Kick-off: corded window cleaning robot

Household customers want their windows cleaned without standing on a ladder. An appliance brand will buy a window cleaning robot from us and sell it under its own name. It expects 60,000 a year and will reopen the price every year, so assembly has to be quick and the design must leave room for later savings. This is a middle-priced product: cost matters, but a machine that falls off a window would end the contract.

What it must do:
- Hold itself by suction on vertical, framed panes, indoors or out, and wipe them with damp cloths. The suction at the cloths must reach 3,800 Pa.
- Wipe a square metre in three minutes or less in a single pass.
- Find the frame, notice a missing pane or a leak, and stop safely.
- Stay on the glass for at least 20 minutes after the mains fails, and sound a warning.
- Let the user change the cloths by hand, without tools.

Limits:
- No larger than 330 x 165 x 95 mm and no heavier than 1.3 kg, without loose cord and rope. It is lifted onto the pane with one hand.
- Rooms up to 40 °C. Damp air must not reach the electronics.

What it must work with:
- The buyer's 24 V, 120 W mains adapter, through a cord that stays attached to the robot.
- A safety rope up to 6 mm thick. The rope's anchorage must stand 400 N when the rope catches a fall.
- The buyer's infrared remote control. Power and start/pause must also work by hand on the robot, and the user must see its status.

Handling loads:
- 60 N pull on the cord.
- 50 N push on any control.

Processes and suppliers are open. Bring a layout with its load cases, and say plainly what still has to be tested.

**Design reasoning**

**What keeps it on the glass**

Suction does two jobs here: it carries the weight and it presses the cloth. I allow 1.14 kg, so the weight is 11.2 N. Wet cloth on glass gives a friction of perhaps 0.5, and that guess needs testing early.

The first choice is how it walks. Tracks with a separate wiping pad are the obvious way. Take 97 N of suction, which is what this footprint can give, and the same wet friction for pad and tracks. To climb, the tracks must pull the pad's drag and the weight, so the pad may take at most 48.5 - 11.2 = 37 N. Nearly two thirds of the suction would do no wiping.

I take two turning cloth discs instead. They are wheels and wipers at once, and all the suction presses cloth. One disc spins and slips. The pane's drag on it pushes the body round the other disc, which stands still on the glass while its motor sets the pace of the swing. Then the two swap.

The limits would allow two discs of 165 mm, but friction torque grows with the cube of the diameter. I settle on 147 mm over the cloth, with the axes 148 mm apart. The suction acts on circles of about 64 mm radius: 3,800 Pa x 2 x π x 0.0637² = 97 N. Each disc then needs 0.5 x 48.5 N x 0.0625 m = 1.5 N m. At 165 mm it would need (165/147)³ x 1.5 = 2.1 N m.

The shell is 275 x 137 mm, so the cloths stand out at both ends and both long sides and meet the frame first.

**One fan, two discs**

Two fans would have to sit over the discs, where the drives belong, and they double the dearest bought part. One fan stands in the middle instead, over a duct that opens into both discs. The price is that a leak under one cloth weakens both.

The impeller is 70 mm across and runs at 25,000 rpm, a tip speed of 92 m/s. I estimate 3,800 Pa at the cloths for 62 W. The stack over the middle sets the height: the fan motor ends at 79 mm, then come 3 mm of air and a 2.5 mm shell, 84.5 mm in all.

Damp air leaves through two volutes and chutes, straight out of the slots in the finger grips and away from the boards. The hood carries the warm motor, which I expect to reach about 100 °C in a 40 °C room, so it is glass-filled PBT. Impeller and duct cover are too. The other large mouldings are ABS. At 60,000 a year every plastic piece is injection moulded.

Between duct and disc runs a PTFE-faced foam ring, squeezed from 4 to 2.7 mm.

For mains failure I fit a four-cell pack of 14.8 V and 650 mAh, 9.6 Wh. The fan's winding still reaches about 18,000 rpm on a nearly empty pack, so no step-up converter is needed. Pressure falls with the square of speed to about 2,000 Pa, or 51 N, and power with the cube to 23 W. With the speed held there from the start, the pack lasts 9.6 / 23 h = 25 minutes. Friction is then 25 N against 11.2 N of weight.

If the controller resets, a resistor in the model still asks for full speed. That misses the 20 minutes: at the pack's usual 14.8 V, against 11.5 V when nearly empty, the fan would take about (14.8/11.5)³ x 23 = 49 W, which its driver's 3 A limit cuts to 44 W, and the pack would last 13 minutes. The resistor must ask for the same 18,000 rpm instead. The price is that a reset on mains will then also lower the friction to 25 N.

**Turning the discs, and holding still**

With the body level, its weight pulls round the standing disc with 11.2 N x 0.074 m = 0.83 N m. An upright motor with a planetary gearhead could be squeezed under a flat 95 mm roof, but it would turn back when its current stops, so each disc would need a brake. A worm drive lies flat along the flank and resists turning back.

A worm wheel straight on the disc's shaft would put 1.5 N m on plastic teeth. I add a spur stage: a single-start worm on 60 teeth, then 12 teeth on 72, 360:1 in all. The acetal wheel carries 0.28 N m / 18.1 mm = 15 N. The high torque stays in a case-hardened pinion and a hardened sintered gear.

A size 385 motor gives 8 mN m at 10,500 rpm. With an assumed efficiency of 0.54 that is 0.008 x 360 x 0.54 = 1.55 N m, less 0.05 for the seal: 1.5 N m at 29 rpm. The current limit of 0.7 A allows 12 mN m, or 2.3 N m. I size the drive for 2.4 N m.

The output shaft is 8 mm stainless steel, 5.5 mm across its flats. Taken as a 5.5 mm bar with the 3 mm screw hole in it, it sees about 81 MPa in torsion. It runs in a sealed ball bearing in the base and a bronze bush in the gear cover. Worm thrust goes into a small ball bearing held both ways in the case, so the motor's own bearings are spared it.

On the shaft's flats sits a sintered steel hub, and the ABS disc is moulded round its 14 mm square. Plastic flats would see several times the pressure that the square does.

The cloth ring snaps on with six tabs. Twelve pointed keys find the disc's 60 splines at any angle, so the user need not line anything up. The cloth is a bonnet with an elastic hem.

**Rope, cord and controls**

The rope runs in a closed channel round an upright 6 mm steel pin, seated in the base below and in a cap above. At 400 N the lower seat takes about 230 N. Chamfer and lead-in leave 1.4 x 6 mm to carry it, so the ABS sees 27 MPa. The channel leaves 7 mm beside the pin at the top and 6.5 mm just above the lower seat, so a 6 mm rope passes.

The cord's moulded anchor pulls against a boss of the shell: 60 N over about 40 mm², 1.5 MPa.

Two caps sit on tactile switches. Start/pause cuts only the discs and leaves the fan running. A dark window covers the infrared receiver, and a light guide brings two lamps to the surface.

Two optical sensors under the waist tell that a pane is there. A frame shows in the motor currents, and a leak in the duct's pressure.

**Wiring, assembly and service**

Drive motors, fan motor, battery, bearings, pins, sensors and plugs are bought. Keyed leads run from one main board, and none crosses a turning joint. The fan takes up to 3 A, the drives 1.4 A, and charger and sensors about 0.3 A: 4.7 A of the adapter's 5 A.

Nearly everything goes into the base from above: shafts and gears, motor sets, duct cover, gear covers, rope cap, fan unit, main board, battery. The shell is fitted out beside it. Its three leads have spare length, so it can lie next to the base while they are plugged in. Eight screws from below close it, then the discs go on with one screw each. For service the cloth rings pull off and all eight screws are in reach. The battery is under a strap with two screws.

**Against the brief**

- Size: met, 295 x 147 x 85 mm over the cloths, of 330 x 165 x 95 mm.
- Mass: met by calculation, 1.14 kg of 1.3 kg. Lifting with one hand, about 86 mm across the grips, is to be tested.
- 3,800 Pa: to be tested. The estimate has no margin; if it falls short, the impeller must grow.
- A square metre in three minutes: to be tested. A swing of 32° moves the far disc 82 mm. Two swings take 2.6 s, so 31 mm/s over 289 mm gives about 1.8 minutes, before turns and overlaps.
- 20 minutes without mains: 25 by calculation for the fan alone; to be tested with an aged pack. After a controller reset it is missed, at 13, until the resistor is changed. The sounder is on the main board.
- Frame, missing pane and leak: to be tested. The sensors lie between the discs, so they cannot see a free edge coming. This machine is for framed panes only.
- Cloth change without tools: met in layout; the pull-off force is to be tested.
- 40 °C and damp: to be tested.
- Adapter: not shown. 4.7 A of 5 A leaves 6 % for the tolerance of the current limits, which has to be worked out.
- Rope: 6 mm fits; 400 N to be tested in a drop.
- Cord, 60 N: the boss holds by calculation, 1.5 MPa against about 40 for ABS; the anchor's grip on the cord is to be tested. Controls, 50 N: to be tested on the bought switches.
- Remote, hand controls and status lamps: met in layout; the remote's reception through the window is to be tested.
- Cost: not costed. Quick assembly and later savings are open too: the 57 screws have to be timed and the savings listed.

Weak spots that stay open: round discs leave about 30 mm of each corner unwiped, which the buyer must be asked about. The drives have no lasting reserve at full suction if friction exceeds 0.5, so the controller must then lower the suction; to keep 3,800 Pa there, the motors must be stronger. The worm's lead angle of 6.9° is on the edge of self-holding and counts on the motor's drag, which has to be measured before release. On a downward swing, weight and drag load the standing cloth the same way: at the start, 0.83 + 1.5 = 2.3 N m against 1.5 N m of friction. It will creep, so the gait must change.

design.py (build123d, millimetres) builds the pieces and their assembly, and ends with product, the parts list, where each made piece names the folder of its shop programs. Its other words: bodies: what moves as one, the first standing still; joins: how the copies of a body hold; joints: a tree, each at 0 in the pose drawn; holds_by: the pair that keeps a setting, or hand, or load; stops: copies that meet at the end of a range; couples: gears, screws, belts and cables; cables: drawn only; order: each copy with the way it comes from, and how far; show: about six seconds of the product at work; yearly: how many are made in a year; spec: the ratings, loads, sizes and flows of such a product; lead: screwed in along its way; drives: what moves each axis. Part 1 of 3:

FILE: design.py
"""Twin-disc window cleaning robot. The pane is z = 0. The body is drawn with its buttons toward +X, and POSE stands it along Y."""
import functools
import math

from build123d import *


DRAFT, SHUT_OFF = 0.7, 4  # the second where the halves of a mould slide shut on each other
CORNER_R, ROOT_R = 0.8, 0.5  # inside radii of the mouldings: between walls, and at the roots of ribs and bosses

# Shell and base
HALF_L, PLAN = 137.5, [(260, 6), (33, 67), (140, 84)]  # the seam from the nose on: radius, heading at its end; one more arc reaches the waist
SEAM, BELLY, FLOOR, BELLY_R, BASE_LEAN = 30.5, 22, 24, 6.5, 2
WALL, LEAN, SHOULDER_R = 2.5, 3.5, 6.5
LIP, LIP_H, LIP_PLAY = 1.1, 2, 0.25  # stepped joint at the seam
TOP, SLOPE, CREST = 84.5, 10.3, 20  # two slopes that meet in a round crest over the fan
CAMBER_Y, CAMBER_WAIST, CAMBER_END = 60, 8.8, 1.5  # the top's fall across the body
SCOOP_Y, SCOOP_Z, SCOOP_EDGE = 80, 79.5, 1
SCOOP = [(0, 37), (16, 36.4), (26, 34.5), (33, 30.7), (38, 25), (41, 18.5), (43, 8)]  # x, radius
SLOT_PITCH, SLOT_W, SLOT_EDGE, SLOT_Y = 5, 1.5, 0.6, (39.5, 65)
SLOTS = [(48.5, 77), (48.5, 77), (48.7, 76.7), (49, 76.2), (50.2, 75.5), (52.2, 74.5), (55.3, 73)]  # ends, from the middle out
WAIST_TOWERS = [(29, 60, 36), (24.5, -60, 36), (-26, 60, 36), (-26, -60, 36)]  # x, y, top
END_TOWERS = [(x, y, 52) for x in (-113, 113) for y in (-44, 44)]
TOWER_D, TOWER_BORE, TOWER_FLOOR = 8.8, 6.2, 2
BELLY_PAD = (62, 66, 0.5)
BOSS_D, PILOT, CLEAR, WIDE_CLEAR = 5.8, 2.3, 3.2, 3.5  # for 2.9 thread-forming screws
SMALL_BOSS_D, SMALL_PILOT, SMALL_CLEAR = 4.5, 1.7, 2.4  # for 2.2

# Eye for the safety rope: a closed channel leads a rope of up to 6 round an upright pin
ROPE_X, ROPE_Z, ROPE_PIN, ROPE_WAY, ROPE_THROAT, ROPE_TOP = -123, 23.3, (6, 14), 7, (-134, 7), 32
ROPE_CAP, ROPE_SCREWS = [(-111, 8), (-117, 23), (-125, 23), (-133, 16), (-134.2, 8)], [(-129, y) for y in (-13, 13)]

# Controls on the top
BUTTONS = {"Power": (82, 10), "Start": (104, 6)}  # x, height of its switch
BUTTON_D, CAP_H, CAP_WALL, CAP_SOCKET, BUTTON_TRAVEL = 14, 5, 1.4, 0.6, 0.25
CAP_PLAY = 0.4  # over each cap's flange, so that no tolerance holds a switch pressed
WINDOW_X, WINDOW, WINDOW_R = -85.5, 14, 2.5
LAMPS_X, LAMP_D, GUIDE_SEAT = (-97, -104), 2, 65.5
INLET_X, INLET_D, CORD_D = -119, 7, 3.5
INLET_BLOCK = (9, 5.4)  # side and height of the cord's moulded anchor

# Discs and cloth rings
DISC_X, DISC_B_TURN = 74, 7.5
HUB_Z, HUB_FLAT, HUB_R, VANE_TOP, VANES = 7, 9.5, 21, 16, 12
THROAT_R, DISC_R, DECK, LEDGE, LEDGE_R = 33, 49.8, 19, 11, 47
HUB_HOLES = 9.4
VANE_ROOT_R = 1.5  # where the vanes take the reversing torque from the hub
THROAT_FOOT, THROAT_WALL, THROAT_STEP = 13, 1.8, 0.6  # the throat's wall reaches down between the vanes, which hand it the torque through rounded roots
HUB_SQUARE, HUB_CORNER, HUB_WALL = 14, 2, 2  # the steel hub that the disc is moulded round
RING_R, RIM_TOP, CONE_TOP, COLLAR_TOP, PAD_R = 70.6, 9.2, 12, 20.5, 53.5
RING_RIBS, RIB_TIP, NUBS, SNAPS = 24, 67, 60, 6
TAB_W, TAB_T, SLIT_W, SLIT_Z, BARB, CATCH_ANGLE, CATCH_Z = 6, 1.2, 1.5, 11.2, 0.6, 60, 18.5
SPLINES, SPLINE_R, SPLINE_W, SPLINE_POINT = 60, 48.8, 2.8, 2.4  # pointed teeth round the disc
KEY_ANGLES, KEY_R, KEY_W, KEY_TOP, KEY_POINT = (12, 48), 49, 2, 16.6, 1.4  # pointed keys in the ring find them at any angle
LANDS, LAND_W = (55, 60, 65), 1.4  # with the rim, they press the cloth on the pane
CLOTH_T, CLOTH_BORE, HEM_R = 3, 51, 66  # the hem stretches by 8 % to pass the rim, whose nubs bite into the cloth
SEAL_R, SEAL_T, SEAL_Z = (34, 40), 4, 21.7  # squeezed by a third

# Disc drives, each a worm stage and a spur stage in a greased case: all sizes
MODULE, BACKLASH, PRESSURE_ANGLE = 0.6, 0.08, 20
WORM_D, WHEEL_TEETH, PINION_TEETH, GEAR_TEETH, SHIFT = 5, 60, 12, 72, 0.3
HELIX = math.degrees(math.asin(MODULE / WORM_D))
LEAD = math.pi * MODULE / math.cos(math.radians(HELIX))
WHEEL_R, CENTRES, LAY_ANGLE = LEAD * WHEEL_TEETH / (2 * math.pi), MODULE * (PINION_TEETH + GEAR_TEETH) / 2, -55
LAY_X, LAY_Y = DISC_X + CENTRES * math.cos(math.radians(LAY_ANGLE)), CENTRES * math.sin(math.radians(LAY_ANGLE))
WORM_Y, WORM_Z = LAY_Y - WHEEL_R - WORM_D / 2, 39.5
WORM_START, WORM_HUB_END, WORM_THREAD, WORM_END = -17.5, -7.5, (-4.5, 13), 18.6  # along the worm from its mesh
WORM_HUB_D, WORM_SHOULDER_D, WORM_JOURNAL_D, WORM_BORE = 5, 4.4, 3.004, (2.28, 9.5)  # the journal is k5 in a 623 bearing
WORM_BEARING, WORM_WAY, WORM_CLIP = (3, 10, 4), 7.6, (2.3, 6, 0.6)  # the clip is a DIN 6799 ring: groove, outside, thickness
WHEEL_FACE, WHEEL_RIM_R, WHEEL_WEB, WHEEL_HUB_D, WHEEL_SOCKET, WHEEL_PRESS, WHEEL_BOSS = 6, 15.4, 2.6, 12, 5, 0.02, (7, 3.8)
LAYSHAFT, LAYSHAFT_Z, PINION_L, PINION_BORE = (3, 26), 20.5, 12, 3.03
LAY_PLAY, LAY_CAP = 0.4, 0.9  # both its seats are blind, so that it cannot walk out; the play takes the tolerance of its length
PINION_Z = WORM_Z - WHEEL_WEB / 2 - PINION_L
GEAR_Z, GEAR_FACE, GEAR_HUB, GEAR_HUB_D, GEAR_WINDOWS, GEAR_SPOKE = 26.5, 6, 15, 12, (8.5, 18), 3
SHAFT_D, SHAFT_FLATS, SHAFT_COLLAR_D, SHAFT_JOURNAL_D = 8.008, 5.5, 10, 4.97  # m5 in a 688 bearing
SHAFT_FOOT, SOCKET_TOP, BEARING_Z, SHAFT_TOP = 9, 18, 20.5, 46.9
SHAFT_TAP = (7.5, 10)  # M3: depth of the thread and of the drill's point
BEARING, TOP_BUSH, TOP_BUSH_Z, SHIM_T = (8, 16, 5), (5, 9, 5), 42.4, 0.5
SEAT_PLAY, BEARING_CRUSH, BUSH_CRUSH = 0.1, 0.24, 0.16  # on the diameter: each seat is this much wider, and its six crush ribs this much tighter
MOTOR_X, MOTOR_D, MOTOR_L, MOTOR_HOLES, MOTOR_BOSS, MOTOR_SHAFT = LAY_X - 20.5, 27.7, 37.8, 16, (10, 2), (2.3, 12)  # frame size 385
BRACKET_T, BRACKET_Z, BRACKET_HALF, FOOT_X, FOOT_L, FOOT_HOLES, MOTOR_CLEAR = 1.5, 32, (8, 12), (8.2, 17.8), 19, (7, 14.8), 2.7
GEAR_ROOM, WHEEL_ROOM, TROUGH, CASE_WALL, CASE_ROOF, LUG_R, PEG_D = 23, 19.4, (-14.4, 4.2), 1.8, 43.5, 3.4, 2.4
CASE_SCREWS, CASE_PEGS = [(93.5, 23), (105.5, 0), (56.5, -23.8), (98.5, -52.7)], [(101, 9), (91.5, -51)]  # the first peg stands in a hole, the second in a slot

# Duct, its cover and the fan: all sizes
DUCT_R, DUCT_HOLLOW, DUCT_SIDE, DUCT_STEP, DUCT_WALL, DUCT_TOP = 32, 22.6, 17.5, (10, 10), 1.8, 35  # it steps in beside each motor: where, and the bends' radius
AIR_R, COLLAR_R, COLLAR_Z = 30.3, (30.6, 32), 17
COVER_Z, COVER_T, GASKET_W, GASKET_T, GASKET_PLAY, GASKET_LIP = 37, 2, 3, 3, 0.1, 1.2
COVER_TOP = COVER_Z + COVER_T
GASKET_OUT = (DUCT_WALL - GASKET_W) / 2  # the gasket lies centred on the duct's wall, which squeezes it by a third
COVER_EDGE = GASKET_OUT - GASKET_PLAY - GASKET_LIP
HALF_COVER_SCREWS, HALF_HOOD_SCREWS, COVER_PEG = [(76, 37.5), (48, -23)], [(31, 37.5), (38.5, -23)], (52, 36.5)
NECK_D, NECK_TOP, LABYRINTH = 25, 42.3, (16.7, 17.9, 40.5)
VOLUTE_R, CHUTE_X, CHUTE_Y, CHUTE_GAP = (37, 41.5), 21.5, (39, 55.5), 0.6  # two volutes, each with a chute up to the slots of a grip
HOOD_Z, HOOD_T, HOOD_WALL = 54, 2, 1.8
SEAT_HUB_D, SEAT_SPOKE = 17, 12  # the motor stands on three spokes, between which its cooling air leaves the barrel
IMPELLER_R, EYE_R, SHROUD_Z, SHROUD_T, PLATE_Z, PLATE_T, BLADES = 35, 14.6, 41, 1.5, 49, 1.6, 9
IMPELLER_HUB, IMPELLER_BORE, FAN_THREAD, BALANCE_RING = (45, 52), 3.97, 5.5, (31, 33.5, 0.8)
FAN_D, FAN_L, FAN_PCD, FAN_BOSS, BARREL_H = 36, 23, 25, (12, 1.5), 20
FAN_OUTLET = (8, 12.5, 17.5)  # the block where the motor's lead leaves: width, and its ends over the face
FAN_Z = HOOD_Z + HOOD_T

# Edge sensors under the waist. They tell that a pane lies there; a frame shows in the motors' current, and a free edge in the duct's pressure
POD_Y, POD_D, POD_Z, POD_T, POD_SCREWS, POD_EYE = 53.5, 25, 17, 1.5, [(15, 47.5), (-16.5, 55.5)], 10
SENSOR_HOLE, PLUG_WAY = 8.4, 5  # each sensor's hole in the base is squared off over this width, under the flange, so that the lead's JST PH plug passes
POD_PLATE = [(21, 49), (10, 36), (-14, 36), (-22, 59), (-4, 61), (8, 60)]

# Battery and boards: all sizes
BATTERY_X, BATTERY_Z, BATTERY = 120.5, 26, (21, 53, 30)
PAD, STRAP_X, STRAP_W, STRAP_T, STRAP_FOOT, STRAP_SCREW_Y, STRAP_END = (12, 44, 3), 119.5, 10, 0.8, 33, 32.5, 36.5
STRAP_Y, STRAP_Z = BATTERY[1] / 2 + 0.2, BATTERY_Z + BATTERY[2] + PAD[2] - 1
BOARD_T, MAIN_Z, BUTTON_BOARD_Z, RECEIVER_Z = 1.6, 48, 56.6, 55
MAIN_OUTLINE = [(-127, -26), (-109, -38), (-37, -38), (-37, -22), (-44, -22), (-44, 28), (-70.5, 28), (-70.5, 38), (-109, 38), (-127, 26)]
NOSE_POSTS, WAIST_POSTS, MAIN_BOSS_HOLE = [(-121, -19), (-121, 19)], [(-49, 15), (-41.5, -26)], 15
MAIN_SCREWS = NOSE_POSTS + WAIST_POSTS
BUTTON_OUTLINE, BUTTON_SCREWS = [(62, -15), (111, -15), (111, 15), (62, 15)], [(x, y) for x in (76, 106.5) for y in (-11.7, 11.7)]
RECEIVER_OUTLINE = [(-126, -20), (-76, -20), (-76, 20), (-126, 20)]
RECEIVER_SCREWS = [(x, s * y) for x, y in ((-117, 11), (-81, 14)) for s in (-1, 1)]
TAP_AT, TUBE, TUBE_Z = (-50, -21), (5, 3, 6), 38.2  # the duct's pressure tap; its tube's outside, bore and length
SERIES = {"PH": (2, 3.9, 7.6, 4.8), "XH": (2.5, 4.9, 11.5, 6.1)}  # JST side entry: pitch, ends, depth, height
PORTS = {  # socket, its board's underside, the middle of its mouth, its turn from facing -Y
    "edge right": ("PH3", MAIN_Z, -42, -38, 0), "fan": ("XH4", MAIN_Z, -53.2, -38, 0), "battery": ("XH3", MAIN_Z, -65.4, -38, 0),
    "buttons": ("PH4", MAIN_Z, -76.4, -38, 0), "receiver": ("PH5", MAIN_Z, -88.4, -38, 0), "supply": ("XH4", MAIN_Z, -101.6, -38, 0),
    "motor A": ("PH2", MAIN_Z, -77, 38, 180), "motor B": ("PH2", MAIN_Z, -84.5, 38, 180), "edge left": ("PH3", MAIN_Z, -93, 38, 180),
    "receiver out": ("PH5", RECEIVER_Z, -93, -20, 0), "buttons out": ("PH4", BUTTON_BOARD_Z, 62, 0, -90),
}
PLUG_OUT = 2.5
LANE_Y, LANE_Z = 30, 64  # a wire guide on the hood, on each side of the fan's motor

UP = (Align.CENTER, Align.CENTER, Align.MIN)
SIDES = (0, 180)  # both drives and both grips are alike, turned about the centre


def tan(degrees):
    return math.tan(math.radians(degrees))


def polar(radius, angle, x=0):
    return x + radius * math.cos(math.radians(angle)), radius * math.sin(math.radians(angle))


def both(points):
    return [(s * x, s * y) for s in (1, -1) for x, y in points]


def around(shapes, angles):
    return [s.rotate(Axis.Z, a) for a in angles for s in (shapes if isinstance(shapes, list) else [shapes])]


def spaced(count, first=0):
    return [first + k * 360 / count for k in range(count)]


def rod(x, y, d, z0, z1):
    return Solid.make_cylinder(d / 2, z1 - z0, Plane((x, y, z0)))


def block(x0, x1, y0, y1, z0, z1):
    return Solid.make_box(x1 - x0, y1 - y0, z1 - z0, Plane((x0, y0, z0)))


def post(x, y, d, root, tip):
    """A drafted round boss or core pin, d across at its tip."""
    height = abs(tip - root)
    return Solid.make_cone(d / 2 + height * tan(DRAFT), d / 2, height, Plane((x, y, root), x_dir=(1, 0, 0), z_dir=(0, 0, tip - root)))


def pilot(x, y, d, mouth, floor):
    """The cored hole for a thread-forming screw."""
    return post(x, y, d + 0.1 - abs(floor - mouth) * tan(DRAFT), mouth, floor)


def polygon(points):
    face = Face(Wire.make_polygon([(x, y, 0) for x, y in points]))
    return face if face.normal_at().Z > 0 else -face


def drafted(face, root, tip, lean=DRAFT):
    """The outline, drawn at z = 0, raised or sunk from root to tip with draft."""
    solid = Solid.extrude_taper(face if face.normal_at().Z > 0 else -face, (0, 0, abs(tip - root)), lean)
    return (solid if tip > root else solid.mirror(Plane.XY)).translate((0, 0, root))


def rib(x0, x1, y0, y1, root, tip):
    return drafted(polygon([(x0, y0), (x1, y0), (x1, y1), (x0, y1)]), root, tip)


def turned(points, x=0):
    """An (r, z) outline revolved about the upright through x."""
    return Solid.revolve(Face(Wire.make_polygon([(r, 0, z) for r, z in points])), 360, Axis.Z).translate((x, 0, 0))


def sector(r0, r1, a0, a1, x=0):
    arcs = [Edge.make_three_point_arc(*(polar(r, a, x) for a in (a0, (a0 + a1) / 2, a1))) for r in (r0, r1)]
    return Face(Wire(arcs + [Edge.make_line(arcs[0] @ t, arcs[1] @ t) for t in (0, 1)]))


def wedge(a0, a1, root, tip):
    """A drafted slice of the plan between two angles."""
    return drafted(polygon([(0, 0)] + [polar(RING_R + 20, a) for a in (a0, (a0 + a1) / 2, a1)]), root, tip)


def rounded(points, radius):
    face = polygon(points)
    return face.fillet_2d(radius, face.vertices())


def plate(face, z0, z1):
    return Solid.extrude(face.translate((0, 0, z0)), (0, 0, z1 - z0))


def rim(outer, inner, z0, z1):
    """A low wall between two outlines."""
    return plate(Face(outer.outer_wire(), [inner.outer_wire()]), z0, z1)


def blended(face, radius, points):
    """The outline with its corners at these points rounded."""
    return face.fillet_2d(radius, [v for v in face.vertices() if any(math.dist((v.X, v.Y), p) < 0.01 for p in points)])


def inside_corners(faces, where=lambda middle: True):
    """The edges at which two of these faces meet in a sharp hollow; where picks among them by their middles."""
    sides = {}
    for face in faces:
        for edge in face.edges():
            sides.setdefault(edge, []).append(face)
    hollow = lambda edge, a, b: a.normal_at(edge @ 0.5).cross(b.normal_at(edge @ 0.5)).dot(edge % 0.5) < -0.7
    return [edge for edge, pair in sides.items() if len(pair) == 2 and where(edge @ 0.5) and hollow(edge, *pair)]


def level(*heights):
    return lambda p: any(abs(p.Z - z) < 0.01 for z in heights)


def off_axis(p):
    return math.hypot(p.X, p.Y)


def well(face, mouth, floor, lean=DRAFT):
    """The drafted room inside a wall, rounded where the wall stands on its floor."""
    room = drafted(face, mouth, floor, lean)
    return room.fillet(CORNER_R, room.faces().sort_by(Axis.Z)[0].edges())


def grown(face, more):
    return Face(face.outer_wire().offset_2d(more)) if more else face


def lug(point, toward):
    """An ear round a screw or peg, which runs on toward a point of its piece."""
    way = (Vector(toward) - Vector(point)).normalized()
    with BuildSketch() as ear:
        with Locations(Vector(point) + way * 3):
            SlotCenterToCenter(6, 2 * LUG_R, rotation=math.degrees(math.atan2(way.Y, way.X)))
    return ear.face()


def square(side, radius, x=0):
    return rounded([(x + u * side / 2, v * side / 2) for u, v in ((-1, -1), (1, -1), (1, 1), (-1, 1))], radius)


# ---------------------------------------------------------------- the skin

def top(x, y=0):
    camber = CAMBER_END + (CAMBER_WAIST - CAMBER_END) * math.cos(math.pi / 2 * x / HALF_L) ** 2
    return TOP - tan(SLOPE) * (math.hypot(x, CREST) - CREST) - camber * (y / CAMBER_Y) ** 2


def outline(inset, z):
    """The plan: twelve tangent arcs, alike in each quarter."""
    quarter, point, heading = [], Vector(HALF_L, 0, z), 0
    for radius, end in PLAN + [(None, 90)]:
        radius = radius or point.X / math.cos(math.radians(heading))
        centre = point - Vector(polar(radius, heading))
        quarter.append((centre, radius - inset, heading, end))
        point, heading = centre + Vector(polar(radius, end)), end
    (nose, *corner, waist), mirrored = quarter, [(Vector(-c.X, c.Y, z), r, 180 - a1, 180 - a0) for c, r, a0, a1 in quarter]
    half = [(*nose[:2], -nose[3], nose[3]), *corner, (*waist[:3], 180 - waist[2]), *mirrored[-2:0:-1]]
    arcs = [Edge.make_three_point_arc(*(c + Vector(polar(r, a)) for a in (a0, (a0 + a1) / 2, a1))) for c, r, a0, a1 in half]
    return Wire(around(arcs, SIDES))


def band(inset, z0, z1, lean):
    """The plan between two heights, inset at the seam and leaning in as it rises."""
    return Solid.make_loft([outline(inset + (z - SEAM) * tan(lean), z) for z in (z0, z1)], ruled=True)


@functools.cache
def sky(depth):
    """All that lies above the top face, lowered by depth."""
    half, roof = CAMBER_Y + 15, TOP + 15
    with BuildPart() as above:
        for x in range(-144, 145, 12):
            with BuildSketch(Plane.YZ.offset(x)):
                with BuildLine():
                    edge, middle = top(x, half) - depth, top(x) - depth
                    Bezier((-half, edge), (0, 2 * middle - edge), (half, edge))
                    Polyline((half, edge), (half, roof), (-half, roof), (-half, edge))
                make_face()
        loft()
    return above.part


@functools.cache
def scoop(depth):
    """The hollow of the left finger grip, deepened by depth."""
    curve = Edge.make_spline([Vector(x, r) for x, r in [(-x, r) for x, r in SCOOP[:0:-1]] + SCOOP])
    rim = [curve @ (k / 24) + (curve % (k / 24)).rotate(Axis.Z, 90) * depth + Vector(0, SCOOP_Y) for k in range(25)]
    with BuildPart() as hollow:
        with BuildSketch(Plane.XY.offset(SCOOP_Z)):
            with BuildLine():
                Spline(*rim)
                Polyline(rim[-1], (rim[-1].X, SCOOP_Y), (rim[0].X, SCOOP_Y), rim[0])
            make_face()
        revolve(axis=Axis((0, SCOOP_Y, SCOOP_Z), (1, 0, 0)))
    return hollow.part


@functools.cache
def dome(depth):
    """The shell as a solid; with depth, what lies that far under its skin."""
    with BuildPart() as body:
        add(band(depth, SEAM - depth, TOP + 10, LEAN))
        add(sky(depth), mode=Mode.SUBTRACT)
        fillet([e for e in body.edges() if (e @ 0).Z > SEAM and (e @ 1).Z > SEAM], SHOULDER_R - depth)
        add(around(scoop(depth), SIDES), mode=Mode.SUBTRACT)
        if depth in (0, WALL):
            fillet([e for f in body.faces().filter_by(GeomType.REVOLUTION) for e in f.edges()], SCOOP_EDGE)
    return body.part


def air_slots():
    """The thirteen slots of the left grip, drafted along Y."""
    slots = []
    for k in range(1 - len(SLOTS), len(SLOTS)):
        low, high = SLOTS[abs(k)]
        with BuildSketch() as mouth:
            SlotOverall(high - low + 0.4, SLOT_W + 0.4, rotation=90)
        blade = drafted(mouth.face(), 0, SLOT_Y[1] - SLOT_Y[0])
        slots.append(blade.rotate(Axis.X, 90).translate((k * SLOT_PITCH, SLOT_Y[1], (low + high) / 2)))
    return slots


def cap_seat(name):
    return BUTTON_BOARD_Z + BOARD_T + BUTTONS[name][1] - CAP_SOCKET


WINDOW_SEAT = top(WINDOW_X) - CAP_H - 0.2


def make_top_shell():
    small = [(p, BUTTON_BOARD_Z + BOARD_T) for p in BUTTON_SCREWS] + [(p, RECEIVER_Z + BOARD_T) for p in RECEIVER_SCREWS]
    with BuildPart() as fittings:  # bosses and collars under the top
        add([post(x, y, BOSS_D, top(x, y), z) for x, y, z in END_TOWERS] + [post(x, y, BOSS_D, z + 20, z) for x, y, z in WAIST_TOWERS])
        add([post(x, y, SMALL_BOSS_D, top(x), z) for (x, y), z in small])
        add([post(x, 0, BUTTON_D + 3.4, top(x) + 2, cap_seat(name) + CAP_PLAY) for name, (x, _) in BUTTONS.items()])
        add(drafted(square(WINDOW + 3.8, WINDOW_R + 1.9, WINDOW_X), top(WINDOW_X) + 2, WINDOW_SEAT))
        add(rib(LAMPS_X[1] - 2.5, LAMPS_X[0] + 2.9, -2.3, 2.3, top(LAMPS_X[0]), GUIDE_SEAT))
        side, height = INLET_BLOCK  # the cord's anchor pulls against this boss, between two cheeks
        add(post(INLET_X, 0, side + 2, top(INLET_X) + 2, RECEIVER_Z + BOARD_T + height + 0.1))
        add([rib(INLET_X - side / 2, INLET_X + 2, y - 0.75, y + 0.75, top(INLET_X) + 2, RECEIVER_Z + BOARD_T + 2) for y in (-side / 2 - 0.8, side / 2 + 0.8)])
        add([sky(WALL / 2)] + around(scoop(WALL / 2), SIDES), mode=Mode.SUBTRACT)
    with BuildPart() as shell:
        add(dome(0))
        add(dome(WALL), mode=Mode.SUBTRACT)
        add(band(LIP, SEAM - 1, SEAM + LIP_H, LEAN), mode=Mode.SUBTRACT)
        add(fittings.part)
        towers = [(x, y) for x, y, _ in END_TOWERS + WAIST_TOWERS]
        fillet(inside_corners(shell.faces(), lambda p: any(math.dist((p.X, p.Y), t) < BOSS_D for t in towers)), ROOT_R)
        holes = [pilot(x, y, PILOT, z, z + depth) for towers, depth in ((END_TOWERS, 10), (WAIST_TOWERS, 12)) for x, y, z in towers]
        holes += [pilot(x, y, SMALL_PILOT, z, min(z + 9, top(x, y) - WALL - 0.3)) for (x, y), z in small]
        holes += [rod(x, 0, LAMP_D, GUIDE_SEAT - 1, TOP) for x in LAMPS_X] + [rod(INLET_X, 0, INLET_D, SEAM, TOP)]
        holes += [post(x, 0, BUTTON_D + 0.5, cap_seat(name) - 1, top(x) + 2) for name, (x, _) in BUTTONS.items()]
        holes += [block(x - 1, x + 1, 0, BUTTON_D, cap_seat(name) - 1, cap_seat(name) + CAP_PLAY + 1.9) for name, (x, _) in BUTTONS.items()]
        holes += [drafted(square(WINDOW + 0.3, WINDOW_R + 0.15, WINDOW_X), WINDOW_SEAT - 0.5, top(WINDOW_X) + 2)]
        add(holes, mode=Mode.SUBTRACT)
        crown = max(shell.faces(), key=lambda f: len(f.inner_wires()) * (f.position_at(0.5, 0.5).Z > TOP - 1))
        fillet([e for w in crown.inner_wires() if w.center().X > 0 for e in w.edges()], 0.9)
        fillet(min(crown.inner_wires(), key=lambda w: w.center().X).edges(), 0.4)
        add(around(air_slots(), SIDES), mode=Mode.SUBTRACT)
        grips = [f for f in shell.faces().filter_by(GeomType.REVOLUTION) if len(f.inner_wires()) == 2 * len(SLOTS) - 1]
        fillet([e for f in grips for w in f.inner_wires() for e in w.edges()], SLOT_EDGE)
    return shell.part


def sloped_cap(face, flange, hollow, slope):
    """A cup on a flange, whose top follows the shell's slope."""
    roof = Plane((0, 0, CAP_H), x_dir=(1, 0, -tan(slope)), z_dir=(tan(slope), 0, 1))
    with BuildPart() as room:
        add(drafted(hollow, -1, 2 * CAP_H))
        split(bisect_by=roof.offset(-CAP_WALL), keep=Keep.BOTTOM)
    with BuildPart() as cap:
        add(drafted(face, 0, 2 * CAP_H))
        split(bisect_by=roof, keep=Keep.BOTTOM)
        fillet(cap.faces().sort_by(Axis.Z)[-1].edges(), 0.5 if slope > 0 else 0.2)
        extrude(flange, amount=1, dir=(0, 0, -1))
        add(room.part, mode=Mode.SUBTRACT)
    return cap.part


def make_button():
    with BuildPart() as button:
        add(sloped_cap(*(Face(Wire.make_circle(BUTTON_D / 2 + more)) for more in (0, 1.3, -CAP_WALL)), SLOPE))
        add(post(0, 0, 5.6, CAP_H - 0.8, -1))
        add(rod(0, 0, 3.45, -1, CAP_SOCKET), mode=Mode.SUBTRACT)  # sits on the 3.5 plunger of a 6 x 6 tactile switch; the flange keeps it captive
        add(rod(0, 0, 2.2, CAP_SOCKET, CAP_H - CAP_WALL - 0.3), mode=Mode.SUBTRACT)
        add(block(-0.8, 0.8, BUTTON_D / 2 - 0.5, BUTTON_D / 2 + 1.1, 0, 1.8))  # key
    return button.part


def make_window():
    with BuildPart() as window:
        add(sloped_cap(*(square(WINDOW + 2 * more, WINDOW_R + more) for more in (0, 1.2, -CAP_WALL)), -SLOPE))
    return window.part


def make_light_guide():
    """Two light pipes on a bridge that stands on the receiver board; its origin is midway between them, on its top."""
    middle, legs = sum(LAMPS_X) / 2, RECEIVER_Z + BOARD_T - GUIDE_SEAT
    with BuildPart() as guide:
        with BuildSketch():
            RectangleRounded(11, 10, 1.5)
        extrude(amount=-1.5)
        add([post(x - middle, 0, LAMP_D - 0.2, 0, top(x) - 0.7 - GUIDE_SEAT) for x in LAMPS_X])
        add([post(x - middle, 0, LAMP_D, -1, legs + 1.6) for x in LAMPS_X])
        add([post(0, y, 2, -1, legs) for y in (-3.5, 3.5)])
    return guide.part


# ---------------------------------------------------------------- base and duct

@functools.cache
def duct(inset=0):
    """The duct in plan: from both throats, round the waist side of the gear cases, to the fan."""
    (x, bend), end, middle = DUCT_STEP, (DUCT_R - DUCT_HOLLOW) / 2, (DUCT_R + DUCT_HOLLOW) / 2
    step, low = math.degrees(math.acos(1 - (DUCT_R - DUCT_SIDE) / 2 / bend)), math.degrees(math.asin((DUCT_SIDE - end) / middle))
    half = [((x, bend - DUCT_R), bend - inset, -90, step - 90), ((x + polar(2 * bend, step)[1], -bend - DUCT_SIDE), bend + inset, step + 90, 90),
            (polar(middle, 180 + low, DISC_X), end - inset, -90, low), ((DISC_X, 0), DUCT_HOLLOW + inset, 180 + low, 90), ((DISC_X, middle), end - inset, -90, 90)]
    arcs = around([Edge.make_three_point_arc(*(Vector(c) + Vector(polar(r, a)) for a in (a0, (a0 + a1) / 2, a1))) for c, r, a0, a1 in half], SIDES)
    return Face(Wire(arcs + [Edge.make_line(a @ 1, b @ 0) for a, b in zip(arcs, arcs[1:] + arcs) if (a @ 1 - b @ 0).length > 1]))


@functools.cache
def volute(more=0):
    """The fan's room in plan: two spirals, each from a tongue to a chute."""
    tongue, mouth = ((CHUTE_X, s * math.sqrt(r ** 2 - CHUTE_X ** 2)) for s, r in zip((-1, 1), VOLUTE_R))
    ends = [(CHUTE_X, CHUTE_Y[1]), (-CHUTE_X, CHUTE_Y[1])]
    with BuildLine() as half:
        ThreePointArc(tongue, (sum(VOLUTE_R) / 2, 0), mouth)
        Polyline(mouth, *ends, both([tongue])[1])
    face = Face(Wire(around(list(half.edges()), SIDES)))
    return grown(blended(blended(face, 6, both(ends)), 3, both([tongue, mouth])), more)


@functools.cache
def gear_case(more=0):
    """The room round one drive's gears in plan, or with more the wall round it."""
    x0, x1, y = LAY_X + TROUGH[0] - more, LAY_X + WORM_THREAD[1] - 1.6 + more, WORM_Y - TROUGH[1] - more
    with BuildSketch() as plan:
        with Locations((DISC_X, 0)):
            Circle(GEAR_ROOM + more)
        with Locations((LAY_X, LAY_Y)):
            Circle(WHEEL_ROOM + more)
        add(polygon([(x0, y), (x1, y), (x1, LAY_Y), (x0, LAY_Y)]))
    return plan.face()


def bearing_box(more, root, tip):
    """The pocket for the worm's ball bearing, whose shoulders take the thrust both ways; with more, the wall round it."""
    x, y = LAY_X + WORM_THREAD[1], WORM_BEARING[1] / 2 + more
    return rib(x - more - 0.07, x + WORM_BEARING[2] + more + 0.07, WORM_Y - y, WORM_Y + y, root, tip)


def along_worm(d, x0, x1):
    return Solid.make_cylinder(d / 2, x1 - x0, Plane((x0, WORM_Y, WORM_Z), x_dir=(0, 0, 1), z_dir=(1, 0, 0)))


def worm_way():
    return along_worm(WORM_WAY, MOTOR_X, LAY_X + WORM_END + 1)


def rope_channel(more=0):
    """The rope's way in plan: in at the flared mouth, round the pin and out again."""
    r, (x, y) = ROPE_PIN[0] / 2 + ROPE_WAY, ROPE_THROAT
    tangent = math.degrees(math.atan2(y, x - ROPE_X) - math.acos(r / math.hypot(x - ROPE_X, y)))
    half = [polar(r, tangent, ROPE_X), (x, y), (x - 5, y + 3.5)]
    other = [(u, -v) for u, v in half[::-1]]
    with BuildLine() as line:
        ThreePointArc(other[-1], (ROPE_X + r, 0), half[0])
        Polyline(*half, *other)
    return grown(blended(Face(line.wire()), 4, [half[1], other[1]]), more)


def rope_way():
    """The room in that channel; its walls lean, since the mould shuts off along them at the mouth."""
    return well(rope_channel(), SEAM + LIP_H, FLOOR, SHUT_OFF)


def tray(inset, floor):
    """The room in the base, so far inside its skin."""
    with BuildPart() as room:
        add(band(inset, floor, SEAM + 3, -BASE_LEAN))
        fillet(room.faces().sort_by(Axis.Z)[0].edges(), BELLY_R - floor + BELLY)
    return room.part


def pin_seat(x, y, d, mouth, floor):
    """A plain seat with a lead-in."""
    lead_in = math.copysign(0.3, floor - mouth)
    return turned([(0, mouth), (d / 2 + 0.3, mouth), (d / 2, mouth + lead_in), (d / 2, floor), (0, floor)]).translate((x, y, 0))


def ribbed_seat(d, crush, mouth, floor):
    """The room for a bearing on the disc's axis, with a lead-in, less its crush ribs."""
    way, r = math.copysign(1, floor - mouth), (d + SEAT_PLAY) / 2
    room = turned([(0, mouth), (r + 0.4, mouth), (r, mouth + way * 0.4), (r, floor), (0, floor)])
    bead = turned([(0, mouth + way * 0.5), (0.3, mouth + way * 0.5), (0.6, mouth + way * 1.3), (0.6, floor), (0, floor)], (d - crush) / 2 + 0.6)
    return room.cut(*around(bead, spaced(6, 30))).translate((DISC_X, 0, 0))


def boss(x, y, d, tip):
    """A drafted boss on the base's floor, d across at its tip and rounded at its root."""
    r = d / 2 + (tip - FLOOR) * tan(DRAFT)
    foot = [(r, FLOOR), (r + ROOT_R, FLOOR), (r + ROOT_R, FLOOR - 0.2), (0, FLOOR - 0.2)]
    section = blended(polygon([(0, tip), (d / 2, tip)] + foot), ROOT_R, foot[:1])
    return Solid.revolve(section.rotate(Axis.X, 90), 360, Axis.Z).translate((x, y, 0))


def peg(x, y, shoulder):
    """A post with a pointed pin that locates a cover."""
    tip, r = shoulder + COVER_T, PEG_D / 2
    return [boss(x, y, PEG_D + 1.2, shoulder), turned([(0, shoulder), (r, shoulder), (r, tip), (r - 0.5, tip + 0.8), (0, tip + 0.8)]).translate((x, y, 0))]


def peg_holes(pegs, z):
    """A hole for the first peg and a slot for the second."""
    (x0, y0), (x1, y1) = pegs
    with BuildSketch() as holes:
        with Locations((x0, y0)):
            Circle(PEG_D / 2 + 0.03)
        with Locations((x1, y1)):
            SlotCenterToCenter(1, PEG_D + 0.06, rotation=math.degrees(math.atan2(y1 - y0, x1 - x0)))
    return [plate(face, z, z + COVER_T) for face in holes.faces()]


FOOT_SCREWS = [(MOTOR_X + along, WORM_Y - sum(FOOT_X) / 2) for along in FOOT_HOLES]
STRAP_SCREWS = [(STRAP_X, s * STRAP_SCREW_Y) for s in (-1, 1)]
ALL_POD_SCREWS = [(x, s * y) for s in (1, -1) for x, y in POD_SCREWS]
COVER_SCREWS, HOOD_SCREWS, COVER_PEGS = both(HALF_COVER_SCREWS), both(HALF_HOOD_SCREWS), both([COVER_PEG])


def make_base():
    root, bearing_top = FLOOR - 0.5, BEARING_Z + BEARING[2]
    with BuildPart() as case:  # the lower half of a gear case, and the saddle under its motor
        add([drafted(gear_case(CASE_WALL), root, WORM_Z), bearing_box(CASE_WALL, root, WORM_Z)])
        add([well(gear_case(), WORM_Z, FLOOR), bearing_box(0, WORM_Z, root), worm_way()], mode=Mode.SUBTRACT)
        add(plate(duct(COVER_EDGE - 0.5), COVER_Z - GASKET_T - 0.7, WORM_Z), mode=Mode.SUBTRACT)
        x = LAY_X + WORM_THREAD[1]
        add(rib(x - 0.5, x + WORM_BEARING[2] + 0.5, WORM_Y - 0.9, WORM_Y + 0.9, root, WORM_Z - WORM_BEARING[1] / 2))
        x = MOTOR_X - MOTOR_L + 9
        add(rib(x - 0.75, x + 0.75, WORM_Y - 9, WORM_Y + 9, root, SEAM).cut(along_worm(MOTOR_D + 0.1, x - 1, x + 1)))
    with BuildPart() as walls:
        add(around(case.solids(), SIDES) + [drafted(duct(), root, DUCT_TOP)])
        add(well(duct(DUCT_WALL - 0.15), DUCT_TOP, FLOOR), mode=Mode.SUBTRACT)
    with BuildPart() as cradle:  # for the battery and the rope
        add([rib(BATTERY_X - BATTERY[0] / 2 - 2, BATTERY_X + BATTERY[0] / 2 + 2, y - 0.7, y + 0.7, root + 0.4, BATTERY_Z + 3.5) for y in (-12, 12)])
        add(block(BATTERY_X - BATTERY[0] / 2 - 0.2, BATTERY_X + BATTERY[0] / 2 + 0.2, -20, 20, BATTERY_Z, SEAM), mode=Mode.SUBTRACT)
        add(drafted(rope_channel(2), root, ROPE_TOP))
        add(tray(WALL - 0.7, root - 0.1), mode=Mode.INTERSECT)
    with BuildPart() as window:
        add(plate(duct(DUCT_WALL + 0.1), 0, FLOOR + CORNER_R))
        add(rod(DISC_X, 0, 2 * AIR_R, 0, SEAM), mode=Mode.INTERSECT)
    with BuildPart() as base:
        add(band(0, BELLY, SEAM, -BASE_LEAN))
        fillet(base.faces().sort_by(Axis.Z)[0].edges(), BELLY_R)
        add(band(LIP + LIP_PLAY, SEAM - 1, SEAM + LIP_H - 0.2, LEAN))
        add(tray(WALL, FLOOR), mode=Mode.SUBTRACT)
        collar = turned([(COLLAR_R[0] - 0.1, BELLY), (COLLAR_R[0], COLLAR_Z), (COLLAR_R[1], COLLAR_Z), (COLLAR_R[1] + 0.1, BELLY)], DISC_X)
        add(walls.solids() + around([collar, post(DISC_X, 0, 20, BELLY, BEARING_Z - 1.5), post(LAY_X, LAY_Y, 7.5, BELLY, LAYSHAFT_Z - 1.5)], SIDES))
        floor = base.faces().filter_by_position(Axis.Z, FLOOR - 0.01, FLOOR + 0.01).sort_by(SortBy.AREA)[-1]
        fillet([e for w in floor.inner_wires() for e in w.edges()], CORNER_R)
        fillet(inside_corners(base.faces(), level(BELLY)), ROOT_R)
        with BuildSketch(Plane.XY.offset(BELLY)):
            RectangleRounded(*BELLY_PAD[:2], 2)
        extrude(amount=-BELLY_PAD[2])
        land = turned([(SEAL_R[0] - 0.5, BELLY), (SEAL_R[0] - 0.5, SEAL_Z), (SEAL_R[1] + 0.5, SEAL_Z), (SEAL_R[1] + 0.5, BELLY)], DISC_X)
        bosses = around([land, boss(DISC_X, 0, 20, bearing_top + 0.5), boss(LAY_X, LAY_Y, 7.5, PINION_Z - 0.1)]
                        + [part for x, y in CASE_PEGS for part in peg(x, y, WORM_Z)] + peg(*COVER_PEG, COVER_Z), SIDES)
        screwed = [(both(CASE_SCREWS), WORM_Z), (COVER_SCREWS + HOOD_SCREWS, COVER_Z), (both(FOOT_SCREWS), BRACKET_Z), (STRAP_SCREWS, STRAP_FOOT), (ROPE_SCREWS, ROPE_TOP)]
        bosses += [boss(x, y, BOSS_D, z) for places, z in screwed for x, y in places]
        bosses += [boss(x, y, TOWER_D, z) for x, y, z in WAIST_TOWERS + END_TOWERS]
        bosses += [boss(x, y, SMALL_BOSS_D, FLOOR + 4) for x, y in ALL_POD_SCREWS]
        add(bosses + cradle.solids())
        add(rope_way(), mode=Mode.SUBTRACT)
        add(turned([(0, FLOOR), (ROPE_PIN[0] / 2 + 3.5, FLOOR), (ROPE_PIN[0] / 2 + 1.4, FLOOR + 1.6), (0, FLOOR + 1.6)], ROPE_X))
        seat = [rod(DISC_X, 0, 13.4, COLLAR_Z, BEARING_Z), ribbed_seat(BEARING[1], BEARING_CRUSH, bearing_top + 0.5, BEARING_Z)]  # takes a 688-2RS ball bearing, which closes the gear case against the vacuum
        holes = around(seat + [window.part, pin_seat(LAY_X, LAY_Y, LAYSHAFT[0] - 0.04, PINION_Z - 0.1, LAYSHAFT_Z)], SIDES)
        holes += [pin_seat(ROPE_X, 0, ROPE_PIN[0] + 0.1, FLOOR + 1.6, ROPE_Z - 0.1)]
        holes += [post(x, y, TOWER_BORE, BELLY - 1, z - TOWER_FLOOR) for x, y, z in WAIST_TOWERS + END_TOWERS]
        holes += [rod(x, y, WIDE_CLEAR, z - TOWER_FLOOR, z) for x, y, z in WAIST_TOWERS + END_TOWERS]
        holes += [pilot(x, y, PILOT, z, FLOOR - 0.6) for places, z in screwed for x, y in places]
        holes += [rod(x, y, SMALL_PILOT, BELLY, FLOOR + 4) for x, y in ALL_POD_SCREWS]
        holes += around([rod(0, POD_Y, SENSOR_HOLE, BELLY, FLOOR), block(-SENSOR_HOLE / 2, SENSOR_HOLE / 2, POD_Y - PLUG_WAY / 2, POD_Y + PLUG_WAY / 2, BELLY, FLOOR)], SIDES)
        add(holes, mode=Mode.SUBTRACT)
    return base.part


def make_rope_cap():
    """Closes the rope's channel, holds the pin's upper end and carries the nose of the main board"""
    face, pin_top, (throat, half) = ROPE_TOP + COVER_T, ROPE_Z + ROPE_PIN[1], ROPE_THROAT
    with BuildPart() as cap:
        add(plate(rounded(ROPE_CAP + [(x, -y) for x, y in ROPE_CAP[::-1]], 4), ROPE_TOP, face))
        with BuildSketch(Plane.XZ) as lip:  # keeps the rope off the shell's edge
            add(polygon([(throat - 2, ROPE_TOP + 0.3), (throat - 2, SEAM - 0.2), (throat, SEAM - 0.2), (throat + 5, ROPE_TOP), (throat + 5, ROPE_TOP + 0.3)]))
            fillet(lip.vertices().group_by(Axis.Y)[0], 1.2)
        extrude(amount=half - 0.4, both=True)
        add([post(ROPE_X, 0, ROPE_PIN[0] + 4, face, pin_top + 1.6)] + [post(x, y, BOSS_D, face, MAIN_Z) for x, y in NOSE_POSTS])
        add([pin_seat(ROPE_X, 0, ROPE_PIN[0] - 0.07, ROPE_TOP, pin_top)] + [rod(x, y, CLEAR, ROPE_TOP, face) for x, y in ROPE_SCREWS]
            + [pilot(x, y, PILOT, MAIN_Z, face) for x, y in NOSE_POSTS], mode=Mode.SUBTRACT)
    return cap.part


def make_duct_gasket():
    with BuildPart() as gasket:
        add(rim(duct(GASKET_OUT), duct(GASKET_OUT + GASKET_W), 0, GASKET_T))
    return gasket.part


def make_duct_cover():
    groove = GASKET_OUT - GASKET_PLAY, GASKET_OUT + GASKET_W + GASKET_PLAY
    with BuildPart() as cover:
        with BuildSketch(Plane.XY.offset(COVER_Z)):
            add([duct(COVER_EDGE), volute(HOOD_WALL)])
            add([lug(p, (p[0] * 0.9, 0)) for p in COVER_SCREWS + COVER_PEGS] + [lug(p, (0, 0)) for p in HOOD_SCREWS])
        extrude(amount=COVER_T)
        add([rim(duct(inset), duct(inset + GASKET_LIP), COVER_Z - GASKET_T, COVER_Z) for inset in (COVER_EDGE, groove[1])])  # the gasket's groove
        add(rim(volute(-0.15), volute(-1.35), COVER_TOP, COVER_TOP + 1.2))  # centres the hood and keeps water in it
        inner, outer, crest = LABYRINTH
        add([post(0, 0, NECK_D + 3, COVER_TOP, NECK_TOP), turned([(inner, COVER_TOP), (outer, COVER_TOP), (outer, crest), (inner, crest)])])
        add([post(*TAP_AT, TUBE[0] + 3, COVER_TOP, TUBE_Z + 4)] + [post(x, y, BOSS_D, COVER_TOP, MAIN_Z) for x, y in WAIST_POSTS])
        neck = turned([(0, COVER_Z), (NECK_D / 2 + 1.4, COVER_Z), (NECK_D / 2 + 0.1, COVER_Z + 1.3), (NECK_D / 2, NECK_TOP), (0, NECK_TOP)])
        holes = [neck, pin_seat(*TAP_AT, TUBE[0] - 0.2, TUBE_Z + 4, TUBE_Z), rod(*TAP_AT, 1.2, COVER_Z, TUBE_Z)] + peg_holes(COVER_PEGS, COVER_Z)
        holes += [rod(x, y, WIDE_CLEAR, COVER_Z, COVER_TOP) for x, y in COVER_SCREWS + HOOD_SCREWS]
        add(holes + [pilot(x, y, PILOT, MAIN_Z, COVER_TOP - 0.5) for x, y in WAIST_POSTS], mode=Mode.SUBTRACT)
    return cover.part


def make_gear_cover():
    """Of the base's plastic, and pegged beside the shafts, so that bush, layshaft and bearing stay over their lower seats."""
    roof, bush_top, lay_top, seat = CASE_ROOF + CASE_WALL, TOP_BUSH_Z + TOP_BUSH[2], LAYSHAFT_Z + LAYSHAFT[1] + LAY_PLAY, WORM_Z + WORM_BEARING[1] / 2
    with BuildPart() as cover:
        with BuildSketch(Plane.XY.offset(WORM_Z)):
            add([lug(p, (DISC_X, 0) if p[1] > WORM_Y else (p[0], 0)) for p in CASE_SCREWS + CASE_PEGS])
        extrude(amount=COVER_T)
        add([drafted(gear_case(CASE_WALL), WORM_Z, roof), bearing_box(CASE_WALL, WORM_Z, seat + CASE_WALL)])
        add([post(DISC_X, 0, TOP_BUSH[1] + 4, roof, bush_top + 1.6), post(LAY_X, LAY_Y, LAYSHAFT[0] + 4, roof, lay_top + LAY_CAP)])
        holes = [drafted(gear_case(), WORM_Z, CASE_ROOF), bearing_box(0, WORM_Z, seat), worm_way(), ribbed_seat(TOP_BUSH[1], BUSH_CRUSH, CASE_ROOF, bush_top)]
        holes += [pin_seat(LAY_X, LAY_Y, LAYSHAFT[0] + 0.02, CASE_ROOF, lay_top)] + peg_holes(CASE_PEGS, WORM_Z)
        add(holes + [rod(x, y, WIDE_CLEAR, WORM_Z, WORM_Z + COVER_T) for x, y in CASE_SCREWS], mode=Mode.SUBTRACT)
    return cover.part


def make_sensor_pod_left():
    with BuildPart() as pod:
        add(post(0, POD_Y, POD_D, BELLY, POD_Z))
        split(bisect_by=Plane((0, POD_Y - POD_D / 4, POD_Z), z_dir=(0, -tan(11.5), 1)))  # the face follows the belly's rounding
        extrude(rounded(POD_PLATE, 4).translate((0, 0, BELLY)), amount=POD_T, dir=(0, 0, -1))
        holes = [rod(0, POD_Y, POD_EYE, POD_Z - 1, BELLY), rod(0, POD_Y, POD_EYE + 2.2, BELLY - 1, BELLY)]
        holes += [Solid.extrude(sector(7.6, POD_D / 2 - 1.6, 195, 345).translate((0, POD_Y, BELLY)), (0, 0, -2.9))]  # coring
        add(holes + [rod(x, y, SMALL_CLEAR, POD_Z, BELLY) for x, y in POD_SCREWS], mode=Mode.SUBTRACT)
    return pod.part

def make_sensor_pod_right():
    with BuildPart() as pod:
        add(make_sensor_pod_left().mirror(Plane.XZ))
    return pod.part


# ---------------------------------------------------------------- discs

def two_flats(z0, z1, play=0.05):
    """The hole for the output shaft's flats."""
    return (rod(0, 0, SHAFT_D + play, z0, z1) & block(-SHAFT_D, SHAFT_D, -(SHAFT_FLATS + play) / 2, (SHAFT_FLATS + play) / 2, z0, z1)).solid()


def hub_bowl(depth=0):
    return turned([(0, SHAFT_FOOT - depth), (HUB_FLAT - 0.6, SHAFT_FOOT - depth), (HUB_R - 1.2, VANE_TOP - depth), (HUB_R - 1.2, DECK), (0, DECK)])


def make_disc_hub():
    """Takes the torque from the shaft's flats in steel, and hands it to the disc on a square"""
    with BuildPart() as hub:
        add(plate(square(HUB_SQUARE, HUB_CORNER), 0, SOCKET_TOP - SHAFT_FOOT))
        add(two_flats(0, SOCKET_TOP - SHAFT_FOOT), mode=Mode.SUBTRACT)
        chamfer(hub.faces().sort_by(Axis.Z)[0].inner_wires()[0].edges(), 0.4)
    return hub.part


def pointed(r0, r1, width, root, tip, point):
    """An upright tooth between two radii, drafted from its root and sharpened over a length of point."""
    shoulder = tip - math.copysign(point, tip - root)
    half = width / 2 - abs(shoulder - root) * tan(DRAFT)
    corners = [(-width / 2, root), (width / 2, root), (half, shoulder), (0, tip), (-half, shoulder)]
    return Solid.extrude(Face(Wire.make_polygon([(r0, y, z) for y, z in corners])), (r1 - r0, 0, 0))


def make_disc():
    deck = DECK - 2
    with BuildPart() as vane:
        add(rib(HUB_FLAT - 1, LEDGE_R + 1, -0.85, 0.85, DECK - 1.5, HUB_Z))
        add([block(0, THROAT_R + 1, -1, 1, VANE_TOP, DECK), rib(LEDGE_R - 0.6, RING_R, -2, 2, HUB_Z - 1, LEDGE + 0.2)], mode=Mode.SUBTRACT)
    with BuildPart() as gusset:
        add(rib(HUB_SQUARE / 2, 15, -0.75, 0.75, SHAFT_FOOT - 1, VANE_TOP))
        add(hub_bowl(0.8), mode=Mode.INTERSECT)
    with BuildPart() as socket:
        add(drafted(square(HUB_SQUARE + 2 * HUB_WALL + 0.2, HUB_CORNER + HUB_WALL), SHAFT_FOOT - 0.5, SOCKET_TOP))
        add(hub_bowl(0.8), mode=Mode.INTERSECT)
    with BuildPart() as spline:  # its lower end is also the ramp that spreads the ring's barbs
        add(pointed(SPLINE_R - 0.5, DISC_R + 1, SPLINE_W, deck, LEDGE + 0.2, SPLINE_POINT))
        add(turned([(0, LEDGE), (SPLINE_R - 0.1, LEDGE), (DISC_R - 0.1, LEDGE + 1.5), (DISC_R - 0.03, deck), (0, deck)]), mode=Mode.INTERSECT)
    with BuildPart() as disc:
        step, foot = (THROAT_R + THROAT_STEP, VANE_TOP), [(THROAT_R + 0.04, THROAT_FOOT), (THROAT_R + THROAT_WALL - 0.05, THROAT_FOOT)]
        wall = polygon([(THROAT_R, VANE_TOP), *foot, (THROAT_R + THROAT_WALL, deck),
                        (LEDGE_R, deck), (LEDGE_R + 0.1, LEDGE), (SPLINE_R - 0.1, LEDGE), (SPLINE_R, deck), (DISC_R - 0.03, deck), (DISC_R, CATCH_Z),
                        (DISC_R - (DECK - CATCH_Z) * tan(CATCH_ANGLE), DECK), (step[0] + 0.05, DECK), step])
        add(Solid.revolve(blended(wall, ROOT_R, [step, *foot]).rotate(Axis.X, 90), 360, Axis.Z))
        add(turned([(0, HUB_Z), (HUB_FLAT, HUB_Z), (HUB_R, VANE_TOP - 1.6), (HUB_R, VANE_TOP), (0, VANE_TOP)]))
        add(around(vane.part, spaced(VANES)))
        fillet(inside_corners(disc.faces(), lambda p: off_axis(p) < HUB_R + 0.5), VANE_ROOT_R)
        add(hub_bowl(), mode=Mode.SUBTRACT)
        add([socket.part] + around(gusset.part, spaced(4)))
        fillet(inside_corners(disc.faces(), lambda p: THROAT_R - 0.5 < off_axis(p) < LEDGE_R + 0.5 and p.Z > LEDGE + 1), ROOT_R)
        fillet(inside_corners(disc.faces(), lambda p: off_axis(p) < HUB_R + 0.5 and p.Z < VANE_TOP - 0.1), ROOT_R)
        add(around(spline.part, spaced(SPLINES, 180 / SPLINES)))
        holes = [plate(square(HUB_SQUARE, HUB_CORNER), SHAFT_FOOT, SOCKET_TOP), rod(0, 0, CLEAR, HUB_Z, SHAFT_FOOT)]
        add(holes + around(rod(HUB_HOLES / 2, HUB_HOLES / 2, 1.4, HUB_Z, SHAFT_FOOT), spaced(4)), mode=Mode.SUBTRACT)
    return disc.part


RING_BORE, SNAP_ANGLES = DISC_R + 0.2, spaced(SNAPS, 30)


def make_cloth_ring():
    bore, fall = RING_BORE, (CONE_TOP - RIM_TOP) / (RING_R - 2 - PAD_R + 1.5)
    under = lambda r: (r, CONE_TOP - 2 - fall * (r - PAD_R + 1.5))  # the underside of the cone's wall
    first_land, face_rib = LANDS[0] - LAND_W / 2, rib(PAD_R - 3, RING_R - 1, -0.7, 0.7, CONE_TOP - 1, CLOTH_T - 1)
    with BuildPart() as back_rib:
        with BuildSketch(Plane.YZ.offset(PAD_R - 2)):
            with Locations((0, CONE_TOP + 0.2)):
                SlotOverall(2.6, 1.5, rotation=90)
        extrude(amount=(RIB_TIP - PAD_R + 2) * math.hypot(1, fall), dir=(1, 0, -fall))
    with BuildPart() as gusset:  # the inner end of a face rib
        add(face_rib)
        add(turned([(PAD_R - 2, CONE_TOP - 1.4), (PAD_R - 2, LEDGE - 2), (LANDS[0], CLOTH_T), (LANDS[0], CONE_TOP - 1.4)]), mode=Mode.INTERSECT)
    with BuildPart() as cells:  # the rooms between two face ribs, from land to land and on to the rim
        for r0, r1 in zip([r + LAND_W / 2 for r in LANDS], [r - LAND_W / 2 for r in LANDS[1:]] + [RING_R - 1.8]):
            add(Solid.revolve(polygon([(r0, CLOTH_T), (r1, CLOTH_T), under(r1 - 0.1), under(r0 + 0.1)]).rotate(Axis.X, 90), 360 / RING_RIBS, Axis.Z))
        add(around(face_rib, spaced(RING_RIBS)[:2]), mode=Mode.SUBTRACT)
        fillet([e for e in cells.edges() if (e @ 0.5).Z > CLOTH_T + 1], ROOT_R)
    with BuildPart() as pad:
        add(turned([(bore + 0.8, CONE_TOP - 1), (PAD_R + 0.1, CONE_TOP - 1), (PAD_R - 0.03, COLLAR_TOP), (bore + 0.8, COLLAR_TOP)]))
        add(wedge(-16, 16, CONE_TOP - 1, COLLAR_TOP), mode=Mode.INTERSECT)
    with BuildPart() as tab:  # the catch is steep enough to bear the suction when the robot is tipped off the pane; by hand the ring peels off for washing
        tip, catch = DISC_R - BARB, lambda r: CATCH_Z + 0.02 + (DISC_R - r) / tan(CATCH_ANGLE)
        add(turned([(bore, LEDGE), (bore + TAB_T + 0.1, LEDGE), (bore + TAB_T - 0.02, COLLAR_TOP), (bore + 0.2, COLLAR_TOP),
                    (tip, catch(tip) + 0.1), (tip, catch(tip)), (bore + 0.08, catch(bore + 0.08))]))
        add(block(0, RING_R, -TAB_W / 2, TAB_W / 2, 0, SEAM), mode=Mode.INTERSECT)
    with BuildPart() as key:
        add(pointed(KEY_R, bore + 0.8, KEY_W, LEDGE, KEY_TOP, KEY_POINT))
        split(bisect_by=Plane((KEY_R, 0, LEDGE), z_dir=(1, 0, -tan(DRAFT))))
    with BuildPart() as ring:
        add(turned([(RING_R, CLOTH_T), (RING_R - 0.1, RIM_TOP - 0.9), (RING_R - 0.4, RIM_TOP - 0.4), (RING_R - 1, RIM_TOP - 0.2), (RING_R - 2, RIM_TOP),
                    (PAD_R - 1.5, CONE_TOP), (PAD_R - 1.65, COLLAR_TOP), (bore + 0.6, COLLAR_TOP), (bore + 0.15, COLLAR_TOP - 0.8), (bore, LEDGE), (LEDGE_R, LEDGE),
                    (LEDGE_R, LEDGE - 1.8), under(PAD_R - 1.5), under(first_land - 0.1), (first_land, CLOTH_T)]))
        fillet(inside_corners(ring.faces(), lambda p: p.Z < LEDGE + 0.1), ROOT_R)
        add(around([back_rib.part, gusset.part], spaced(RING_RIBS)) + around(pad.part, SNAP_ANGLES)
            + around(post(RING_R - 0.05, 0, 1.3, CLOTH_T, RIM_TOP - 1), spaced(NUBS)) + around(around(key.part, KEY_ANGLES), spaced(SNAPS)))
        add(around(rib(LEDGE_R, PAD_R + 1, -TAB_W / 2 - SLIT_W, TAB_W / 2 + SLIT_W, COLLAR_TOP, SLIT_Z), SNAP_ANGLES), mode=Mode.SUBTRACT)
        add(around(tab.part, SNAP_ANGLES))
        add(around(list(cells.solids()), spaced(RING_RIBS)), mode=Mode.SUBTRACT)
    return ring.part


def bonnet_form():
    """What the cloth is stretched round: the ring's rim, between a neck for the hem and one for the open middle."""
    low, high = -4 * CLOTH_T, RIM_TOP + 4 * CLOTH_T
    necks, edges = [(CLOTH_BORE, CLOTH_T), (HEM_R, RIM_TOP)], [(RING_R, CLOTH_T), (RING_R, RIM_TOP)]
    with BuildPart() as form:
        with BuildSketch(Plane.XZ):
            section = polygon([(0, low), (CLOTH_BORE, low), necks[0], *edges, necks[1], (HEM_R, high), (0, high)])
            add(blended(blended(section, CLOTH_T + 0.1, necks), 0.5, edges))
        revolve(axis=Axis.Z)
    return form.part


def make_cloth():
    """The microfibre bonnet goes round the nubbed rim, and its elastic hem closes on the ring's back; the porous middle is left out"""
    with BuildPart() as cloth:
        Cylinder(RING_R + CLOTH_T, RIM_TOP + CLOTH_T, align=UP)
        fillet(cloth.edges().filter_by(GeomType.CIRCLE), CLOTH_T + 0.5)
        add(bonnet_form(), mode=Mode.SUBTRACT)
    return cloth.part


def washer(bore, outside, thickness, edge=0.0):
    with BuildPart() as ring:
        Cylinder(outside / 2, thickness, align=UP)
        Hole(bore / 2)
        if edge:
            chamfer(ring.edges().filter_by(GeomType.CIRCLE), edge)
    return ring.part


def make_disc_seal():
    return washer(2 * SEAL_R[0], 2 * SEAL_R[1], SEAL_T)


# ---------------------------------------------------------------- disc drives

def make_output_shaft():
    r, collar, journal, hub_top = SHAFT_D / 2, SHAFT_COLLAR_D / 2, SHAFT_JOURNAL_D / 2, GEAR_Z + GEAR_HUB
    with BuildPart() as shaft:
        with BuildSketch(Plane.XZ):
            Polygon((0, SHAFT_FOOT), (r - 0.5, SHAFT_FOOT), (r, SHAFT_FOOT + 0.5), (r, BEARING_Z + BEARING[2]), (collar, BEARING_Z + BEARING[2]),
                    (collar, GEAR_Z), (r, GEAR_Z), (r, hub_top - 0.5), (r - 0.5, hub_top), (journal, hub_top), (journal, SHAFT_TOP - 0.5),
                    (journal - 0.5, SHAFT_TOP), (0, SHAFT_TOP), align=None)
        revolve(axis=Axis.Z)
        flats = [block(-collar, collar, SHAFT_FLATS / 2, collar, z0, z1) for z0, z1 in ((SHAFT_FOOT, SOCKET_TOP + 0.5), (GEAR_Z, hub_top))]
        add(around(flats, SIDES), mode=Mode.SUBTRACT)
        tapped, point = (SHAFT_FOOT + depth for depth in SHAFT_TAP)
        add(turned([(0, SHAFT_FOOT), (1.5, SHAFT_FOOT), (1.5, tapped), (1.25, tapped), (1.25, point - 0.45), (0, point)]), mode=Mode.SUBTRACT)
    return shaft.part


def half_tooth(r, pitch_r, thickness):
    """Half the angle of an involute tooth at radius r; thickness is the tooth's on the pitch circle."""
    base_r = pitch_r * math.cos(math.radians(PRESSURE_ANGLE))
    involute = lambda radius: math.tan(a := math.acos(min(base_r / radius, 1))) - a
    return math.degrees(thickness / 2 / pitch_r + involute(pitch_r) - involute(r))
